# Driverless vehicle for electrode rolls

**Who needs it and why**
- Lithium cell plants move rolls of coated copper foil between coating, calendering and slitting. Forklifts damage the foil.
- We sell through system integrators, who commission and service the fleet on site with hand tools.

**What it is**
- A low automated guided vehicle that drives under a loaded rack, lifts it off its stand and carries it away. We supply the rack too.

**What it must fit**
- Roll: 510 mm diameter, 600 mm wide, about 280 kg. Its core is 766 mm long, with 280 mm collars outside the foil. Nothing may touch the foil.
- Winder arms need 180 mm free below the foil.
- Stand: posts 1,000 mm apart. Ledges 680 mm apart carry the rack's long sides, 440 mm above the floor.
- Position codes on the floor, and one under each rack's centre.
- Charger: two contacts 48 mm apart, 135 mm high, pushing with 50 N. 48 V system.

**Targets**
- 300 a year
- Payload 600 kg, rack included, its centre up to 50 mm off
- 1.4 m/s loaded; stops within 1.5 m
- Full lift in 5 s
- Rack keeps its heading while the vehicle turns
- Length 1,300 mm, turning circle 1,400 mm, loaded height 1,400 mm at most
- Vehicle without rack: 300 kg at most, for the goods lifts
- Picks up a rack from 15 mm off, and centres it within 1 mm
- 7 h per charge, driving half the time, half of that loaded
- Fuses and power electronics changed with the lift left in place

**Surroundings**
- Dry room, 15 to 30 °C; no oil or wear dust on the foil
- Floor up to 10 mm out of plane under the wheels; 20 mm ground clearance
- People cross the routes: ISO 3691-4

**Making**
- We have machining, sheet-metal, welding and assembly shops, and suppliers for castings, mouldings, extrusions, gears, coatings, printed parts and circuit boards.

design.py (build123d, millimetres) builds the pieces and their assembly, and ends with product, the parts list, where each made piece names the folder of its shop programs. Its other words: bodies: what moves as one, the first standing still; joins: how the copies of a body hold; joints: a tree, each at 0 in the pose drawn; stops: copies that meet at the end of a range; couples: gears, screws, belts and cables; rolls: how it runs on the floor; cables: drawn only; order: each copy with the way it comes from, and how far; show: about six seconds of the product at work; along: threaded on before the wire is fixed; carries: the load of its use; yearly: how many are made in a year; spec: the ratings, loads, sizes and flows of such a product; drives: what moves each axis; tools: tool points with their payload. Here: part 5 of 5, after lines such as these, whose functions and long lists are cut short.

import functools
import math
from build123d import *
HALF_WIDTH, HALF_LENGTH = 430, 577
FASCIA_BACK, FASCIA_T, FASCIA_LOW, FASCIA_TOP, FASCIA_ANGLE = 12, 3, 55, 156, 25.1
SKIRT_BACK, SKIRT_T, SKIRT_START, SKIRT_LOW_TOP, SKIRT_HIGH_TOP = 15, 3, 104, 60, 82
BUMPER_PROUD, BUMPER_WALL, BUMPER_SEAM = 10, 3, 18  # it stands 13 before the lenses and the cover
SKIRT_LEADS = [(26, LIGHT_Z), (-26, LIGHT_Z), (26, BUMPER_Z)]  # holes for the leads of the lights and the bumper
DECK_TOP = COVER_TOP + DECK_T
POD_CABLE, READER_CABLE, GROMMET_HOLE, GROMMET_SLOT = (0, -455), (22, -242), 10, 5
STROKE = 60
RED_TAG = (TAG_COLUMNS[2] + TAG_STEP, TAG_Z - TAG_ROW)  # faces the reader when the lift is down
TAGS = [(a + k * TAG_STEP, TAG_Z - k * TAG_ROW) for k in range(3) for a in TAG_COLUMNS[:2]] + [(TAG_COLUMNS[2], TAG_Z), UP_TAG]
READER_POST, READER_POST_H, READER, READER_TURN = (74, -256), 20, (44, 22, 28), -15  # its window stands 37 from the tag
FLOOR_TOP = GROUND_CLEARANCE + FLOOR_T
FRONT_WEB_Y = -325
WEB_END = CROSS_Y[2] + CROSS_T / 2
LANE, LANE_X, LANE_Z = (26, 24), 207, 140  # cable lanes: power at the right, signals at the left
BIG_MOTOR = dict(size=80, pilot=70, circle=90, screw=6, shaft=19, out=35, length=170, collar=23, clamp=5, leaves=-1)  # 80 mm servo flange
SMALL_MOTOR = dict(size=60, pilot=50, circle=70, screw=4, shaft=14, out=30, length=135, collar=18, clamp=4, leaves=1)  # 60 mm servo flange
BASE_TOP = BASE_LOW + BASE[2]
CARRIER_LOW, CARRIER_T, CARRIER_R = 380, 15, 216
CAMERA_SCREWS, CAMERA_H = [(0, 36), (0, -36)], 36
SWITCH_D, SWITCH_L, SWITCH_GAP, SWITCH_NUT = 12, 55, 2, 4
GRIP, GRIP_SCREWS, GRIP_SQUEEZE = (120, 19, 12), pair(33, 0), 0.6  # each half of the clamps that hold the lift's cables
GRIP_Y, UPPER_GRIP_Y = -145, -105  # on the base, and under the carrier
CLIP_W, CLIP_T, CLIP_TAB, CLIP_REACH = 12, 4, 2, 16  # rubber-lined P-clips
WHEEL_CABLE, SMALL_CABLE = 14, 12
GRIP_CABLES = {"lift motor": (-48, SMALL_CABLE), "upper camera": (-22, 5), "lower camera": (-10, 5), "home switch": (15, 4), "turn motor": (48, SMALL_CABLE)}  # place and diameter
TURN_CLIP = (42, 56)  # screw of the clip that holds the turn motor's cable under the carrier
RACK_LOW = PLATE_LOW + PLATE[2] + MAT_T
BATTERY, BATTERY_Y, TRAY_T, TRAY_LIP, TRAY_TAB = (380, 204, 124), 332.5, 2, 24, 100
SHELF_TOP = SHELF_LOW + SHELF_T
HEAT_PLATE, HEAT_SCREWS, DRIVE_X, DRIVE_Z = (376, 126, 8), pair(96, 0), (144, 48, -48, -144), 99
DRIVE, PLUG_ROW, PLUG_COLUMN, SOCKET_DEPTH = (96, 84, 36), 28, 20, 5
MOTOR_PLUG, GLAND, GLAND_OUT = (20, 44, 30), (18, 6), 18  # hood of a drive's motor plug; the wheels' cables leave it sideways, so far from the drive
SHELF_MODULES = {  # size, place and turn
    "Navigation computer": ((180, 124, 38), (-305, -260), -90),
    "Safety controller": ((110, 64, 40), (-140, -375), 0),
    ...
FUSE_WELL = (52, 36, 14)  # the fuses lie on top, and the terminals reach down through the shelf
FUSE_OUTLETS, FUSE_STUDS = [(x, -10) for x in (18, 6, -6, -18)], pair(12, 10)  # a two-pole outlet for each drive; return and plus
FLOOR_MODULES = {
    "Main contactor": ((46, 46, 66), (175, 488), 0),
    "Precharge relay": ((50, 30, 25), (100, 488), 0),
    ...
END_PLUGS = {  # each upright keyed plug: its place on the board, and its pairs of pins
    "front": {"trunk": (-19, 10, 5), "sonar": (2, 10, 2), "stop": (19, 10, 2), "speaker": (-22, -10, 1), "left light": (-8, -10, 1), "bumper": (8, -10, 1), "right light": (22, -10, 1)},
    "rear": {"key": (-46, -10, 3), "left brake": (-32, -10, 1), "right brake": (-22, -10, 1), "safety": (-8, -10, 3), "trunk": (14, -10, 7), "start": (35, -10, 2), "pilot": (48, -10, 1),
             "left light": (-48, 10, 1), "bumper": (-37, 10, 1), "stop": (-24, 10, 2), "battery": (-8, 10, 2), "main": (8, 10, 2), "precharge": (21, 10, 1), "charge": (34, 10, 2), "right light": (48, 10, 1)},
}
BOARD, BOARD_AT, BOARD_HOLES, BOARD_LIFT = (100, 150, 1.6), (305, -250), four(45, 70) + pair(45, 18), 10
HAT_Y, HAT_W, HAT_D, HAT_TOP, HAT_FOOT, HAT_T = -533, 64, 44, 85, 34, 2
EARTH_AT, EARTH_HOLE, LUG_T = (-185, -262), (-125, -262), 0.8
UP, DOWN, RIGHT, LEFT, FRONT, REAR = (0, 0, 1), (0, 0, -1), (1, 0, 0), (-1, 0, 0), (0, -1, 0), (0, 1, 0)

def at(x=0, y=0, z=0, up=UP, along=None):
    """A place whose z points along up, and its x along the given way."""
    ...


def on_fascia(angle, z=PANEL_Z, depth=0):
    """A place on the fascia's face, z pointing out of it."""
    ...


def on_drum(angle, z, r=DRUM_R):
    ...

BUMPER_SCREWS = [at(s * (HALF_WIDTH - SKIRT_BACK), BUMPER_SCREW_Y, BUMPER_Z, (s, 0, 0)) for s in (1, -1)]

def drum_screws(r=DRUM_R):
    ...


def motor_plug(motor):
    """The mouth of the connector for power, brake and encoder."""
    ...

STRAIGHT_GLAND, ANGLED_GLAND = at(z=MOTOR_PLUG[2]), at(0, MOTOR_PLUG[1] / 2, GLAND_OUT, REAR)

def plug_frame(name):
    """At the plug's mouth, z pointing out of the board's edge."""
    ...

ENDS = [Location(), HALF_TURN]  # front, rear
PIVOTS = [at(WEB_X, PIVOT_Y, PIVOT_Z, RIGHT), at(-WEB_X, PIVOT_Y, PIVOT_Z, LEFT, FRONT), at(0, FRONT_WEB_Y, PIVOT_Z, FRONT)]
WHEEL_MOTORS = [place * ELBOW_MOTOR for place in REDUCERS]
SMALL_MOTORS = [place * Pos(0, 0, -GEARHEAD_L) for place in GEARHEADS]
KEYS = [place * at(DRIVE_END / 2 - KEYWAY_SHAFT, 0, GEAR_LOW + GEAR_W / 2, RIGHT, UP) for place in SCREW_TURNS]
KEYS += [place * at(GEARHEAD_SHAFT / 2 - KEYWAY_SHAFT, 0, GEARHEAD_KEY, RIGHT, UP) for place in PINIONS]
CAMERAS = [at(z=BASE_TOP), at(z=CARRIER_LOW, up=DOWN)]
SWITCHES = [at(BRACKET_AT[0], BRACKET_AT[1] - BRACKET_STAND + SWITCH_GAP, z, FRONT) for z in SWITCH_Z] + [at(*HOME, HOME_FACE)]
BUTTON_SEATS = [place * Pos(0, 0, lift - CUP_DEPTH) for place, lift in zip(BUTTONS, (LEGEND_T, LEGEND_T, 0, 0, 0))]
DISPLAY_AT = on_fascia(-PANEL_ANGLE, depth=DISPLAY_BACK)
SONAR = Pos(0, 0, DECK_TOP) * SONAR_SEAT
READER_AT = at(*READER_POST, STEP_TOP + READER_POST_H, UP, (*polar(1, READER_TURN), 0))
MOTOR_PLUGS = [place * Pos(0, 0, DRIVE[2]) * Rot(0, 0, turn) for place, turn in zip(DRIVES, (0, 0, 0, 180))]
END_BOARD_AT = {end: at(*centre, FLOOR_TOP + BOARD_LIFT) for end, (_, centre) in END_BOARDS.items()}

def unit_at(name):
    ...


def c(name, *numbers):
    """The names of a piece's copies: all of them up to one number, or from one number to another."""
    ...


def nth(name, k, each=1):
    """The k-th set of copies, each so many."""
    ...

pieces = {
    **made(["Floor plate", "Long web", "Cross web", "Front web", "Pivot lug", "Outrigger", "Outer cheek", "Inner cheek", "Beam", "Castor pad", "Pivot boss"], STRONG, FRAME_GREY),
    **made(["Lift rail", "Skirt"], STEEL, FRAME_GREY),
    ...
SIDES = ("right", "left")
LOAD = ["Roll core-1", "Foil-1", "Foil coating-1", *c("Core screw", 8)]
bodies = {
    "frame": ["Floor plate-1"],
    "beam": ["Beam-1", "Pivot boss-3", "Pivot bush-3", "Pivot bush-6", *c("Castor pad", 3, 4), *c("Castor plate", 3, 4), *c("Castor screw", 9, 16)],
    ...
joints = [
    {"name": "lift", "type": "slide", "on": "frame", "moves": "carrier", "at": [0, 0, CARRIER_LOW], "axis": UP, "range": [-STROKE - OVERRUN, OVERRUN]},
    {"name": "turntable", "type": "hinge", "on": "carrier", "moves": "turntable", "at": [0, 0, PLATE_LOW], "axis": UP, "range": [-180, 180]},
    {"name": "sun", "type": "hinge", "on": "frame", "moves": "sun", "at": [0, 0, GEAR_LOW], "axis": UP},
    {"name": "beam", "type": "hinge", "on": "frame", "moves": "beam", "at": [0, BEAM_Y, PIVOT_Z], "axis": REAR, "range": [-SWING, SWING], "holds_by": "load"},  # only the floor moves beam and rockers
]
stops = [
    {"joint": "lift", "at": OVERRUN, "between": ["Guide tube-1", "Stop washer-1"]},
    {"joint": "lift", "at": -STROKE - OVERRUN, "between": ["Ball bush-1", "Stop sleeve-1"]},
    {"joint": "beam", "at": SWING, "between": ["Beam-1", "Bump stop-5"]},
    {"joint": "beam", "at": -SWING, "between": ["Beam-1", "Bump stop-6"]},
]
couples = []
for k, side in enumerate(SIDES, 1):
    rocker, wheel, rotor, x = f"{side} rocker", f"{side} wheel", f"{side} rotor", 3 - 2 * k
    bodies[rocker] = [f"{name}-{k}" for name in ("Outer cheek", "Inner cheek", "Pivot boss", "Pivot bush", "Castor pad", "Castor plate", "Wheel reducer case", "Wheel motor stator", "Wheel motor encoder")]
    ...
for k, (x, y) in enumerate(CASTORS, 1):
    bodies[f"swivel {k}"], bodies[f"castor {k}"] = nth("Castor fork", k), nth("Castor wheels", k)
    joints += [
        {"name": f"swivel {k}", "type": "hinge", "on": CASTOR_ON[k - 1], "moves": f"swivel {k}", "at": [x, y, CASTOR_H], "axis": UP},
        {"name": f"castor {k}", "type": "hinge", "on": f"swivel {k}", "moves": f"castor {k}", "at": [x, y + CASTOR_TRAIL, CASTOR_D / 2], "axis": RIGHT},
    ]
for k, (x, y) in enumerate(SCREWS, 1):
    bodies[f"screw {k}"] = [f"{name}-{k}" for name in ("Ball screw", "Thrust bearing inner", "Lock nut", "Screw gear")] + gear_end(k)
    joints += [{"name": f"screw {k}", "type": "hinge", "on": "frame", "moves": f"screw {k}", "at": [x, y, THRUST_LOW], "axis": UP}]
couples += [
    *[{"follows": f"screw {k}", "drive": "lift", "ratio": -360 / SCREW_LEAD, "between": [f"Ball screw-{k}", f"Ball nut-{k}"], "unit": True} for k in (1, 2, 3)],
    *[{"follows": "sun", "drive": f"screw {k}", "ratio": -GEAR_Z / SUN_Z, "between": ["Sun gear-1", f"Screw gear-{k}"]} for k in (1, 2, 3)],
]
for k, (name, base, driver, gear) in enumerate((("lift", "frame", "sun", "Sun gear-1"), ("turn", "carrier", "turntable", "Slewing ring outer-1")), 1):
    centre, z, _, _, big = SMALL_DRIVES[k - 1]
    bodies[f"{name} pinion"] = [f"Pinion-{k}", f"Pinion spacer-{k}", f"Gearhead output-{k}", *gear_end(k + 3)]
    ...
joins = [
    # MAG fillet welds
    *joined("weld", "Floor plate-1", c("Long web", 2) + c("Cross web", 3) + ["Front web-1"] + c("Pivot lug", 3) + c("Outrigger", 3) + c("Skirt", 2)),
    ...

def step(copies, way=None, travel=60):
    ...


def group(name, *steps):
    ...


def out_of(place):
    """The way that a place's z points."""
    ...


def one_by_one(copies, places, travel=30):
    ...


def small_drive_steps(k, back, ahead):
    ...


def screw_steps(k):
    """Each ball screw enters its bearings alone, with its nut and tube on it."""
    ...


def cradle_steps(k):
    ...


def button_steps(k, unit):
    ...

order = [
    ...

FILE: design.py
    *[s for k, pivot in enumerate(PIVOTS, 1) for s in (step(f"Pivot pin-{k}", out_of(pivot), 190),
          {"put": [f"Keeper-{k}"], "path": [[0, 0, -6], [12 * v for v in out_of(pivot)], [0, 0, 80]]}, step(nth("Keeper screw", k, 2), out_of(pivot), 14))],
    # the lift, built on the bench
    group("lift",
          step("Lift base-1"),
          *[step([f"Thrust bearing outer-{k}", f"Thrust bearing inner-{k}"], UP) for k in (1, 2, 3)], step(c("Bearing housing", 3), UP), step(c("Housing screw", 12), UP),
          step(c("Guide post", 3), UP), step(c("Guide screw", 3), DOWN), step(c("Stop sleeve", 3), UP, 210), step(c("Sleeve screw", 3), FRONT, 20),
          *small_drive_steps(1, UP, DOWN),
          group("sun", step("Sun gear-1"), step(["Sun bearing outer-1", "Sun bearing inner-1"], DOWN), step("Sun axle-1", DOWN), step("Axle spacer-1", UP)),
          step("@sun", DOWN), step(c("Axle screw", 4), UP),
          step("Code camera-1", UP), step(c("Camera screw", 2), UP),
          step("Cable clamp-1", UP), step("Cable clamp-2", UP), step(c("Cable clamp washer", 2), UP), step(c("Cable clamp screw", 2), UP),
          group("switches", step("Switch bracket-1"), step(c("Proximity switch", 2), REAR), step(["Switch nut-1", "Switch nut-3"], FRONT), step(["Switch nut-2", "Switch nut-4"], REAR)),
          step("@switches", UP, 220), step(c("Switch bracket screw", 2), UP, 220),
          *[s for k in (1, 2, 3) for s in screw_steps(k)],
          step(c("Lock nut", 3), DOWN), *one_by_one(c("Key", 3), KEYS, 6), step(c("Screw gear", 3) + ["Pinion-1"], DOWN), step(c("End washer", 4), DOWN), step(c("End screw", 4), DOWN),
          group("carrier", step("Carrier-1"), step(c("Guide tube", 3), DOWN), step(c("Tube screw", 13, 24), UP), step(c("Ball bush", 3), DOWN), step(c("Bush screw", 12), DOWN),
                *small_drive_steps(2, DOWN, UP), step("Code camera-2", DOWN), step(c("Camera screw", 3, 4), DOWN),
                step("Proximity switch-3", UP), step("Switch nut-5", UP), step("Switch nut-6", DOWN),
                step("Cable clamp-3", DOWN), step("Cable clamp-4", DOWN), step(c("Cable clamp washer", 3, 4), DOWN), step(c("Cable clamp screw", 3, 4), DOWN),
                step("Turn cable clip-1", DOWN), step("Clip screw-5", DOWN)),
          step("@carrier", UP, 280), step(c("Stop washer", 3), UP, 110), step(c("Stop screw", 3), UP, 120),
          # with the gears in mesh and the carrier level on its three stop sleeves, the gap over each nut tube is gauged and shimmed;
          # the tube's screws are tightened from above, where its ball screw runs free
          *[step(f"Nut shim-{k}", way, 34) for k, way in ((1, REAR), (2, FRONT), (4, LEFT), (5, RIGHT))],
          *[{"put": [f"Nut shim-{k}"], "path": [[s * 60, 0, 0], [0, 0, -60], [0, -200, 0]]} for k, s in ((3, 1), (6, -1))], step(c("Tube screw", 12), UP),
          step(["Slewing ring inner-1", "Slewing ring outer-1"], UP), step(c("Ring bolt", 6), UP), step("Pinion-2", UP), step("End washer-5", UP), step("End screw-5", UP)),
    step(["Base dowel-1", "Diamond dowel-1"], UP), step("@lift", UP, 160), step(c("Base bolt", 8), UP),
    # electrics
    step("Battery tray-1", UP, 150), step(c("Tray screw", 4), UP),
    group("scanner", step("Sensor bracket-1"), step("Laser scanner-1", UP), step(c("Scanner screw", 2), DOWN)), step("@scanner", UP),
    group("charging", step("Sensor bracket-2"), step(["Charge block-1", *c("Charge contact", 2)], UP), step(c("Scanner screw", 3, 4), DOWN)),
    step("@charging", UP), step(c("Sensor bracket screw", 4), UP, 140),
    step(c("Contactor", 2) + ["Precharge relay-1", "Converter fuse-1", "Socket fuse-1", "Speaker-1"], UP, 140),
    step(c("Board standoff", 7, 14), UP), step(["Front board-1", "Rear board-1"], UP, 140), step(c("Board screw", 7, 14), UP),
    step(["Breaker-1", "Breaker handle-1"], UP, 140), step(c("Floor unit screw", 2 * len(FLOOR_MODULES)), UP, 140),
    group("display", step("Display stand-1"), step(["Display case-1", "Display glass-1"], out_of(DISPLAY_AT)), step(c("Display screw", 4), [-v for v in out_of(DISPLAY_AT)], 30)),
    step("@display", UP, 140), step(c("Stand screw", 2), DOWN, 22),
    group("shelf", step("Shelf-1"), step([f"{name}-1" for name in SHELF_MODULES], UP), step(c("Shelf unit screw", 2 * len(SHELF_MODULES)), UP),
          step(c("Board standoff", 6), UP), step("Interface board-1", UP), step(c("Board screw", 6), UP),
          step(c("Hood standoff", 7, 8), UP), step(c("Standoff nut", 2), DOWN)), step("@shelf", FRONT, 20), step(c("Hood standoff", 6), UP),
    # covers
    step(c("Cover post", 12), UP), step(c("Post screw", 12), DOWN, 22),
    *[step(f"{name}-{k}", way, 30) for name in ("LED strip", "Lens") for k, way in enumerate(((1, -1, 0), (-1, -1, 0), (-1, 1, 0), (1, 1, 0)), 1)],
    step("Bumper-1", FRONT), step("Bumper-2", REAR), *one_by_one(c("Bumper screw", 4), [end * place for end in ENDS for place in BUMPER_SCREWS]),
    group("front cover", step("End cover-1"), step("Front fascia-1", REAR), *button_steps(1, ["Stop button body-1", "Stop button head-1"])), step("@front cover", UP, 170),
    group("rear cover", step("End cover-2"), step("Rear fascia-1", FRONT), *button_steps(2, ["Stop button body-2", "Stop button head-2"]),
          *button_steps(3, ["Start button body-1", "Start button head-1"]), *button_steps(4, ["Release switch body-1", "Release switch key-1"]),
          *button_steps(5, "Charge socket-1")), step("@rear cover", UP, 170),
    group("sensor housing", step("Sensor housing-1"), step(c("Insert", 4), DOWN), step(["Sonar-1", "Sonar face-1"], out_of(SONAR)),
          {"put": ["Sonar nut-1"], "path": [[-40 * v for v in out_of(SONAR)], [0, 0, -40]]}),
    group("front deck", step("Front deck-1"), step(c("Aerial", 2), UP), step("@sensor housing", UP), step(c("Sensor housing screw", 4), DOWN)),
    step("@front deck", UP), step(c("Deck screw", 3, 6), UP), step("Left hood-1", LEFT, HALF_WIDTH),
    group("lower housing", step("Collar-1"), step("Front step wall-1", FRONT), step(c("Lid lug", 4), UP),
          step(c("Step post", 4), UP), step(c("Step screw", 4), RIGHT), step(c("Step screw", 5, 8), LEFT)),
    # a half of the hood goes in under the step, as it does after a fuse is changed
    step("@lower housing", UP, 280), step("Hood-1", RIGHT, HALF_WIDTH), step(c("Foot bolt", 4) + c("Hood screw", 4) + c("Deck screw", 2), UP),
    group("reader lid", step("Front step lid-1"), step("Grommet-1", UP, 10), step("Reader post-1", UP), step("Reader nut-1", DOWN), step("Tag reader-1", UP), step("Reader screw-1", UP)),
    step("@reader lid", UP), step(c("Lid screw", 8), UP),
    group("drum", step("Drum-1"), step("Wiper-1", DOWN, 15)), step("@drum", UP, 170), *one_by_one(c("Drum screw", 6), drum_screws()), *one_by_one(c("Code tag", len(TAGS)) + ["Red tag-1"], [on_drum(*p) for p in (*TAGS, RED_TAG)], 8),
    # the battery goes in behind the finished lift, as it does when it is changed; the main switch is off before these two covers are opened
    {"put": ["Battery-1"], "path": [[0, 0, 145], [0, 400, 0]]},
    *[s for k in (1, 2) for s in (group(f"strap {k}", step(f"Battery strap-{k}"), step(nth("Battery pad", k, 2), DOWN)), {"put": [f"@strap {k}"], "path": [[0, 0, 20], [0, 400, 0]]})],
    step(c("Strap screw", 4), UP), step("Rear deck-1", REAR, 500), step(c("Deck screw", 7, 14), UP),
    group("rear step", step("Rear step wall-1"), step(c("Step post", 5, 8), UP), step(c("Step screw", 9, 12), LEFT), step(c("Step screw", 13, 16), RIGHT),
          step("Rear step lid-1", UP), step(c("Lid screw", 9, 12), UP)), step(c("Step plinth", 2), UP), step("@rear step", REAR, 160), step(c("Plinth bolt", 4), UP),
    group("lift plate", step("Lift plate-1"), step(["Lift mat-1", "Sight glass-1"], UP), step(c("Rack pin", 2), UP),
          step(c("Rack pin screw", 2) + ["Home target-1"], DOWN)), step("@lift plate", UP), step(c("Plate bolt", 8), UP),
    # the rack and its roll
    group("rack", step("Rack end-1"), step(c("Rack side", 2) + c("Rack bearer", 2), UP), step("Rack end-2", REAR),
          step(["Hole locator-1", "Slot locator-1"], UP), step("Rack plate-1", UP), step("Rack code-1", DOWN), *cradle_steps(1), *cradle_steps(2)),
    step("@rack", UP), step(LOAD, UP, 250),
]


def cable(d, colour, *way):
    """A cable through corner points, bent at 3.2 diameters; a body's name among them carries the points after it, and a number is their bends' radius."""
    body, radius, corners = "frame", 3.2 * d, []
    for item in way:
        if isinstance(item, str):
            body = item
        elif isinstance(item, (int, float)):
            radius = item
        else:
            corners.append((body, Vector(item), radius))
    headings = [(b[1] - a[1]).normalized() for a, b in zip(corners, corners[1:])]
    points = [(*corners[0][:2], headings[0])]
    for (body, corner, radius), before, after in zip(corners[1:], headings, headings[1:]):
        lead = radius * math.tan(math.radians(before.get_angle(after)) / 2)
        if body == points[-1][0]:  # from one body to the next it finds its own way
            points.append((body, corner - before * lead, before))
        points.append((body, corner + after * lead, after))
    points.append((*corners[-1][:2], headings[-1]))
    points = [p for p, q in zip(points, points[1:]) if (p[1] - q[1]).length > 1] + points[-1:]
    return {"d": d, "finish": f"{colour} plastic", "through": [[body, [round(v, 2) for v in p], [round(v, 4) for v in way]] for body, p, way in points]}


def lead(place, length, x=0, y=0, z=0):
    """A terminal on a place, and the corner so far out along its z."""
    return [(place * Pos(x, y, z + out)).position for out in (0, length)]


def into(*args, **more):
    return lead(*args, **more)[::-1]


def drive_plug(k, column, row):
    return at(DRIVE_X[k] + column * PLUG_COLUMN, FRONT_WEB_Y + HEAT_PLATE[2] + DRIVE[2] - SOCKET_DEPTH, DRIVE_Z + row * PLUG_ROW, REAR)


def gland(k, seat):
    return MOTOR_PLUGS[k] * seat * Pos(0, 0, GLAND[1])


def unit_plug(name, k, count):
    length, width, height = {**SHELF_MODULES, **FLOOR_MODULES}[name][0]
    return unit_at(name) * at((k - (count + 1) / 2) * length * 0.8 / count, width / 2 - 6, height / 2, REAR)


def stud(name, side, way=UP):
    length, _, height = FLOOR_MODULES[name][0]
    return unit_at(name) * at(side * length / 4 + 4 * way[0], 4 * way[1], height + 5 + 5 * way[2], way)


def fuse_stud(k):
    x, y = FUSE_STUDS[k]
    return unit_at("Fuse block") * at(x, y + 4, -FUSE_WELL[2] - 6, REAR)


def fuse_outlet(k):
    return unit_at("Fuse block") * at(*FUSE_OUTLETS[k], SOCKET_DEPTH - FUSE_WELL[2], DOWN)


def board_plug(name):
    return Pos(*BOARD_AT, PLUG_Z) * plug_frame(name) * Pos(0, 0, -3)


def end_plug(end, name):
    return END_BOARD_AT[end] * Pos(*END_PLUGS[end][name][:2], BOARD[2] + 3)


def battery_plug(x, z=0):
    return at(x, BATTERY_Y + BATTERY[1] / 2 - 8, FLOOR_TOP + TRAY_T + 72 + z, REAR)


def gripped(name, behind, above=0):
    """A point in line with a cable's groove in the clamp on the lift's base."""
    return (GRIP_CABLES[name][0], GRIP_Y + behind, GRIP_Z + above)


def carried(name, behind, below=0):
    """The same in the clamp under the carrier."""
    return (GRIP_CABLES[name][0], UPPER_GRIP_Y + behind, UPPER_GRIP_Z - below)


def loop(name):
    """The free bow between the two clamps, which alone bends with the lift."""
    return [LOOP_R, gripped(name, LOOP_Y - GRIP_Y), "carrier", carried(name, LOOP_Y - UPPER_GRIP_Y), 3.2 * GRIP_CABLES[name][1]]


def skirt_lead(end, k):
    return end * on_fascia(*SKIRT_LEADS[k], SKIRT_BACK - FASCIA_BACK + SKIRT_T) * at(up=DOWN)


def button_plug(k):
    return BUTTON_SEATS[k] * at(z=-28, up=DOWN)


PLUG_Z = SHELF_TOP + BOARD_LIFT + BOARD[2] + 3
GRIP_Z, UPPER_GRIP_Z, LOOP_Y, LOOP_R = BASE_TOP + GRIP[1], CARRIER_LOW - GRIP[1], -10, 85
TURN_CABLE_Y, TURN_CABLE_Z = TURN_CLIP[1] + CLIP_REACH, CARRIER_LOW - CLIP_T - SMALL_CABLE / 2
COMPUTER = [unit_plug("Navigation computer", k, 6) for k in range(1, 7)]
SAFETY = [unit_plug("Safety controller", k, 5) for k in range(1, 6)]
INNER, OUTER, THIRD, LOWER, UPPER = LANE_X - 4, LANE_X + 4, LANE_X - 12, LANE_Z - 6, LANE_Z + 5
BEHIND_WEB, BEFORE_LUG = WEB_END + 3.5, -502
FUSE_X = [fuse_outlet(k).position.X for k in range(4)]

# 48 V, 100 A peak, from the battery through the 63 A breaker, which is the main switch, on 10 mm2 cores:
#   through the main contactor to the fuse block on the shelf, and from there by a 30 A fuse and a flat twin cable of 4 mm2 to each servo drive (20 A, 50 A peak);
#   the precharge relay first fills the drives' capacitors through 10 ohm (5 A, 0.3 s); braking feeds the pack, which is charged to 95 % at most;
#   through the charge contactor to the charging contacts (54.6 V, 40 A); and through a 10 A fuse to the converter (6 A, on 1.5 mm2).
#   The charging socket (12 A) joins on the pack's side of the main switch, by its own 7.5 A fuse: a hand charger (54.6 V, 5 A) revives a flat pack and feeds nothing behind the open switch.
#   Each drive reaches its motor, 24 V brake and encoder by one hybrid cable: the wheels on 2.5 mm2 cores (18 A, 36 A peak), turntable and lift on 1.5 mm2 (10 A, 15 A peak).
#   The lift's two limit switches end at its own drive, which stops within 0.5 mm.
# 24 V, 10 A, from the converter to the interface board's only six-pole plug, three pins a pole; the board fuses each branch:
#   computer 1.5 A (it feeds the display and both code cameras), safety controller 2.5 A (it feeds the scanner, the brakes and the three coils),
#   radio 0.2 A, tag reader and home switch 0.1 A, and one trunk to the terminal board at each end, where every lead has its keyed plug:
#   front, 10 poles: lights, bumper, stop button, sonar, speaker; rear, 14 poles: lights, bumper, stop and start buttons, brake release, the charge contactor's coil, the battery's BMS.
#   The yellow trunk from the safety controller to the rear board carries the coils of precharge relay and main contactor, both contactors' mirror contacts and the socket's pilot.
# Obstacles: the scanner's warning field slows the vehicle; its stop field stops it with the motors, at 1.2 m/s2, and it drives on when the field is clear.
#   Astern, to the charger, it creeps at 0.1 m/s and stops within 7 mm, inside the bumper's travel.
# Stop circuit: both channels of the two stop buttons and of the release key, and the bumpers, end at the safety controller. It has the drives brake to rest, and after 1.5 s at the latest
#   takes their torque off by the bus cable, lets the holding brakes fall and opens the main contactor; the start button resets it, unless a mirror contact shows a weld.
#   The hand charger's plug bridges the socket's two pilot contacts, and the controller holds the stop for as long as it is in.
# The charge contactor's coil has two switches in series: the safety controller's, closed only at rest, and the board's, closed only on the charger's floor code.
#   The bus has no release core, and those inputs of the lift's and the turntable's drive are not wired: their brakes stay on.
# The start button's lead to the rear board has three cores: 24 V for contact and lamp (20 mA), the contact's signal, and the lamp's return.
# The start button's second contact wakes the pack by its own lead to the BMS, and held down puts it to sleep. No cable crosses the turntable; there is no fan.
# Every cable that moves is held at both ends of its free length: by a clip on the frame and one on the rocker, or by the clamps on the lift's base and under its carrier.
cables = [
    # 48 V
    cable(7, "red", *lead(battery_plug(55, 7), 57.5), lead(stud("Breaker", 1, RIGHT), 0)[0]),
    cable(7, "red", *lead(stud("Breaker", -1), 30), *into(stud("Main contactor", -1), 40)),
    cable(7, "red", *lead(stud("Breaker", -1, LEFT), 24), *into(stud("Charge contactor", 1, RIGHT), 16)),
    cable(7, "red", *lead(stud("Charge contactor", -1), 26), (-85, 530, 135), (-48, 530, 135)),
    cable(7, "black", *lead(battery_plug(66, -4), 103.5), (25, 530, 103)),
    cable(7, "red", *lead(stud("Main contactor", 1), 25), (INNER, 462, LOWER), (INNER, -262, LOWER), *into(fuse_stud(1), 34)),
    cable(7, "black", *lead(battery_plug(80, 4), 48), (135, 476, UPPER), (INNER, 476, UPPER), (INNER, -245, UPPER), (238, -272, 148), *into(fuse_stud(0), 42)),
    *[cable(4.5, "grey", *lead(fuse_outlet(k), 30), (FUSE_X[k], -290 - 4 * k, 128), (222 - 4 * k, -258 - 7 * k, 120), (202 - 7 * k, -228, 118), (202 - 7 * k, -228, 50 + 7 * k),
            (DRIVE_X[3 - k] + 20, -228, 50 + 7 * k), *into(drive_plug(3 - k, -1, -1), 44)) for k in range(4)],
    cable(3, "red", *lead(stud("Main contactor", -1, LEFT), 47), lead(stud("Precharge relay", 1), 0)[0]),
    cable(3, "red", *lead(stud("Main contactor", 1, REAR), 12), (135, 504, 104), *into(stud("Precharge relay", -1), 16)),
    cable(4, "red", *lead(stud("Main contactor", -1, FRONT), 16), (200, 468, 108), (244, 470, 108), *into(stud("Converter fuse", -1), 16)),
    cable(3, "red", *lead(stud("Converter fuse", 1), 50), (OUTER, 476, UPPER), (OUTER, -223, UPPER), (196, -244, 159), (140, -256, 176), *into(unit_plug("Converter", 1, 2), 92, x=3)),
    cable(3, "black", *lead(battery_plug(88, -2), 36), (150, 464, 122), (OUTER, 472, 122), (OUTER, 458, LOWER), (OUTER, -227, LOWER), (212, -244, 158), (178, -245, 168),
          *into(unit_plug("Converter", 1, 2), 94, x=-3)),
    # charging socket
    cable(4, "red", *lead(stud("Breaker", 1, REAR), 16), (70, 506, 112), *into(stud("Socket fuse", -1), 26)),
    cable(3, "red", *lead(button_plug(4), 16, x=3, y=-3), (250, 462, 120), (200, 508, 118), (135, 514, 110), *into(stud("Socket fuse", 1), 20)),
    cable(3, "black", *lead(button_plug(4), 12, x=-3), (240, 462, 80), (120, BEHIND_WEB, 80), *into(battery_plug(76, -8), 38)),
    cable(3, "yellow", *lead(button_plug(4), 19, x=3, y=3), (265, 459, 70), (163, BEHIND_WEB, 66), (-124, BEHIND_WEB, 66), *into(end_plug("rear", "pilot"), 35)),
    cable(3, "grey", *lead(at(EARTH_AT[0] + 16, EARTH_AT[1], FLOOR_TOP + 2.5, RIGHT), 10), (EARTH_HOLE[0] - 18, EARTH_HOLE[1], 49), (*EARTH_HOLE, 49), (*EARTH_HOLE, 2),
          (EARTH_HOLE[0], EARTH_HOLE[1] + 40, 2)),  # the earthing strap, from a masked spot of the frame, trails on the floor
    # motors
    *[cable(WHEEL_CABLE, "orange", *lead(gland(k, ANGLED_GLAND), 57), (s * 258, -313, DRIVE_Z), f"{side} rocker", *into(place * motor_plug(BIG_MOTOR), 96))
      for k, s, side, place in zip((0, 3), (1, -1), SIDES, WHEEL_MOTORS)],
    cable(SMALL_CABLE, "orange", *lead(gland(2, STRAIGHT_GLAND), 12), gripped("lift motor", -47), gripped("lift motor", 105), *into(SMALL_MOTORS[0] * motor_plug(SMALL_MOTOR), 120)),
    cable(SMALL_CABLE, "orange", *lead(gland(1, STRAIGHT_GLAND), 12), gripped("turn motor", -47), *loop("turn motor"), carried("turn motor", -47), carried("lift motor", -47),
          carried("lift motor", 60), (-48, TURN_CABLE_Y, TURN_CABLE_Z), (90, TURN_CABLE_Y, TURN_CABLE_Z), *into(SMALL_MOTORS[1] * motor_plug(SMALL_MOTOR), 55)),
    # bus, safe torque off and brake supply
    *[cable(6, "violet", *lead(drive_plug(k, -1, 1), 45), *into(drive_plug(k + 1, 1, 1), 45)) for k in range(3)],
    cable(6, "violet", *lead(SAFETY[1], 105), *into(drive_plug(3, -1, 1), 46)),
    cable(5, "violet", *lead(SAFETY[0], 53), lead(COMPUTER[4], 0)[0]),
    # 24 V and data on the shelf
    cable(6, "grey", *lead(unit_plug("Converter", 2, 2), 39), lead(board_plug("supply"), 0)[0]),
    cable(4, "grey", *lead(board_plug("radio"), 46), (188, -262, 206), (50, -262, 206), *into(unit_plug("Radio", 2, 2), 88)),
    cable(7, "yellow", *lead(board_plug("safety"), 46), (180, -252, 196), (-60, -252, 196), *into(SAFETY[4], 95)),
    cable(5, "grey", *lead(board_plug("computer"), 45), (181, -241, 179), (-76, -232, 202), *into(COMPUTER[2], 70)),
    cable(5, "green", *lead(unit_plug("Radio", 1, 2), 90), (-170, -262, 180), *into(COMPUTER[3], 45)),
    cable(4, "black", *lead(READER_AT * at(8 - READER[0], 0, 10, LEFT), 17.8), (*READER_CABLE, 218), (164, -240, 192), *into(board_plug("reader"), 30)),

    *[cable(2.5, "black", (s * 42, -470, DECK_TOP + 5), (s * 7, -459, DECK_TOP + 5), (s * 7, -457, 164), (s * 20, -430, 166), (s * 20, -416, 166), (s * 20, -403, 180)) for s in (1, -1)],  # aerials
    # lift
    cable(5, "green", gripped("lower camera", 118), gripped("lower camera", -33), gripped("lower camera", -33, 33), (-165, -180, 157), (-185, -198, 193), lead(COMPUTER[0], 0)[0]),
    cable(5, "green", *lead(COMPUTER[1], 58), (-150, -224, 171), gripped("upper camera", -43, 46), gripped("upper camera", -43), *loop("upper camera"),
          carried("upper camera", -24), carried("upper camera", -24, 37), (-6, -93, 320), *into(CAMERAS[1] * at(-12, 0, CAMERA_H), 46)),
    cable(4, "black", *lead(board_plug("lift"), 35), (198, -143, PLUG_Z), (165, -170, 165), gripped("home switch", -38, 41), gripped("home switch", -38), *loop("home switch"),
          carried("home switch", -20), carried("home switch", -20, 36), *into(SWITCHES[2] * at(z=-SWITCH_L, up=DOWN), 49)),
    *[cable(3.5, "black", *lead(switch * at(z=-SWITCH_L, up=DOWN), 18), (x + 40, 48, 150), (x, 20, 122), (x, -219.5, 122), (x, -219.5, z), (-4, -219.5, z),
            *into(drive_plug(2, 1, -1), 38, x=end)) for switch, x, z, end in zip(SWITCHES, (65, 70), (97, 87), (-3, 3))],
    # front end
    cable(7, "grey", *lead(board_plug("front"), 42), (304, -408, 160), (298, -462, 152), *into(end_plug("front", "trunk"), 104)),
    cable(5, "yellow", (-25, HAT_Y, 102), (-56, HAT_Y, 102), (-56, -450, 166), (-56, -405, 166), (-58, -372, 190), (-60, -305, 206), (-104, -300, 206), *into(SAFETY[3], 44)),
    cable(5, "green", *lead(DISPLAY_AT * at(40, 15, 0, DOWN), 28), (-217, -449, 165), (-224, -409, 166), (-222, -376, 190), *into(COMPUTER[5], 48)),
    cable(4, "black", *lead(SONAR * at(z=-40, up=DOWN), 54), (0, -451, 148), (50, -474, 140), *into(end_plug("front", "sonar"), 75)),
    cable(4, "yellow", *lead(button_plug(0), 16), *into(end_plug("front", "stop"), 36)),
    cable(3, "black", *lead(skirt_lead(ENDS[0], 0), 13), (230, -495, 72), *into(end_plug("front", "right light"), 26)),
    cable(3, "black", *lead(skirt_lead(ENDS[0], 1), 13), (-290, -462, 68), (-230, -484, 68), (-130, -508, 68), (-60, BEFORE_LUG, 70),
          (40, BEFORE_LUG, 70), *into(end_plug("front", "left light"), 26)),
    cable(3, "yellow", *lead(skirt_lead(ENDS[0], 2), 13), (230, -500, 42), (150, -500, 72), *into(end_plug("front", "bumper"), 30)),
    cable(3, "black", *lead(unit_plug("Speaker", 1, 1), 22), (-40, BEFORE_LUG, 60), (31, BEFORE_LUG, 62), *into(end_plug("front", "speaker"), 29)),
    # rear end
    cable(7, "grey", *lead(end_plug("rear", "trunk"), 66), (-INNER, 468, LOWER), (-INNER, -150, LOWER), (-INNER, -198, 153), (170, -198, 153), (190, -202, PLUG_Z), lead(board_plug("rear"), 0)[0]),
    cable(5, "yellow", *lead(end_plug("rear", "safety"), 63), (-OUTER, 485, UPPER), (-OUTER, -233, UPPER), (-143, -228, 138), *into(SAFETY[2], 85)),
    cable(4, "yellow", *lead(button_plug(1), 33), (-187, 478, 69), *into(end_plug("rear", "stop"), 33)),
    cable(4, "black", *lead(button_plug(2), 14, x=-3, y=-2), (214, BEHIND_WEB, 58), (-122, BEHIND_WEB, 58), (-156, 461, 78), *into(end_plug("rear", "start"), 26)),
    cable(3, "black", *lead(button_plug(2), 12, x=3, y=3), (200, BEHIND_WEB, 73), (-30, BEHIND_WEB, 73), *into(battery_plug(-60), 42)),
    cable(5, "yellow", *lead(button_plug(3), 36), (-232, 445, 90), *into(end_plug("rear", "key"), 27)),
    cable(4, "black", *lead(end_plug("rear", "left brake"), 70), (-215, 480, LOWER), (-OUTER, 462, LOWER), (-OUTER, -230, LOWER), (-150, -230, 114), (-124, -230, 100), *into(drive_plug(3, 1, -1), 50)),
    cable(4, "black", *lead(end_plug("rear", "right brake"), 56), (-215, 490, 120), (-THIRD, 484, UPPER), (-THIRD, -170, UPPER), (-170, -200, 143), (150, -200, 140), (155, -225, 110), *into(drive_plug(0, 1, -1), 42)),
    cable(3, "black", *lead(skirt_lead(ENDS[1], 0), 13), (-298, 475, 69), *into(end_plug("rear", "left light"), 31)),
    cable(3, "black", *lead(skirt_lead(ENDS[1], 1), 13), (290, BEHIND_WEB, 40), (-127, BEHIND_WEB, 40), (-168, 470, 92), *into(end_plug("rear", "right light"), 21)),
    cable(3, "yellow", *lead(skirt_lead(ENDS[1], 2), 13), (-290, 483, 47), (-263, 483, 72), *into(end_plug("rear", "bumper"), 26)),
    cable(4, "black", *lead(unit_at("Charge contactor") * at(-23, 3, 52, LEFT), 16), *into(end_plug("rear", "charge"), 36)),
    cable(4, "yellow", *lead(unit_at("Main contactor") * at(-23, -12, 19, LEFT), 14), (125, BEHIND_WEB, 52), (-130, BEHIND_WEB, 52), (-144, 480, 92), *into(end_plug("rear", "main"), 48)),
    cable(3, "yellow", *lead(unit_at("Precharge relay") * at(-25, 8, 13, LEFT), 16), (45, 506.5, 46), (-66, 506.5, 46), (-84, 515, 46), (-148, 514, 59), (-170, 503, 72), *into(end_plug("rear", "precharge"), 27)),
    cable(4, "violet", *lead(battery_plug(-80, 5), 44), (-150, 474, 112), (-180, 495, 112), *into(end_plug("rear", "battery"), 60)),
]

product = {
    "name": "Under-ride lifting AGV with roll rack",
    "yearly": 300,
    "pieces": pieces,
    "bodies": bodies,
    "joins": joins,
    "joints": joints,
    "stops": stops,
    "couples": couples,
    # rated torque x ratio x 0.9 a stage; peak is what the drives and gearheads are limited to
    "drives": [
        *[{"joint": f"{side} wheel", "by": [f"Wheel motor stator-{k}", f"Wheel motor rotor-{k}"], "rated": 43, "peak": 86, "speed": 900, "brake": True} for k, side in enumerate(SIDES, 1)],
        {"joint": "lift", "by": ["Small motor stator-1", "Small motor rotor-1"], "rated": 17400, "peak": 26000, "speed": 16, "brake": True},
        {"joint": "turntable", "by": ["Small motor stator-2", "Small motor rotor-2"], "rated": 154, "peak": 230, "speed": 120, "brake": True},
    ],
    "tools": [{"on": "Lift plate-1", "at": [0, 0, RACK_LOW], "payload_kg": 600}],
    "carries": [{"on": c("Vee pad", 4), "newtons": 5350}],  # the payload less the rack
    "rolls": {"along": FRONT, "wheels": [[f"{side} wheel", f"Tread-{k}"] for k, side in enumerate(SIDES, 1)] + [[f"castor {k}", f"Castor wheels-{k}"] for k in (1, 2, 3, 4)]},
    "cables": cables,
    "order": order,
    "show": [
        {"move": {"lift": -STROKE}, "seconds": 1},
        {"move": {"lift": 0}, "seconds": 1},
        {"move": {"roll": 900}, "seconds": 2},
        {"move": {"turntable": 180}, "seconds": 2},
        {"move": {"lift": -STROKE}, "seconds": 1},
    ],
    "spec": {"size": [2 * (HALF_WIDTH + BUMPER_PROUD), 2 * (HALF_LENGTH + BUMPER_PROUD), None], "grams": 280000, "volts": 48, "run_hours": 7},
}
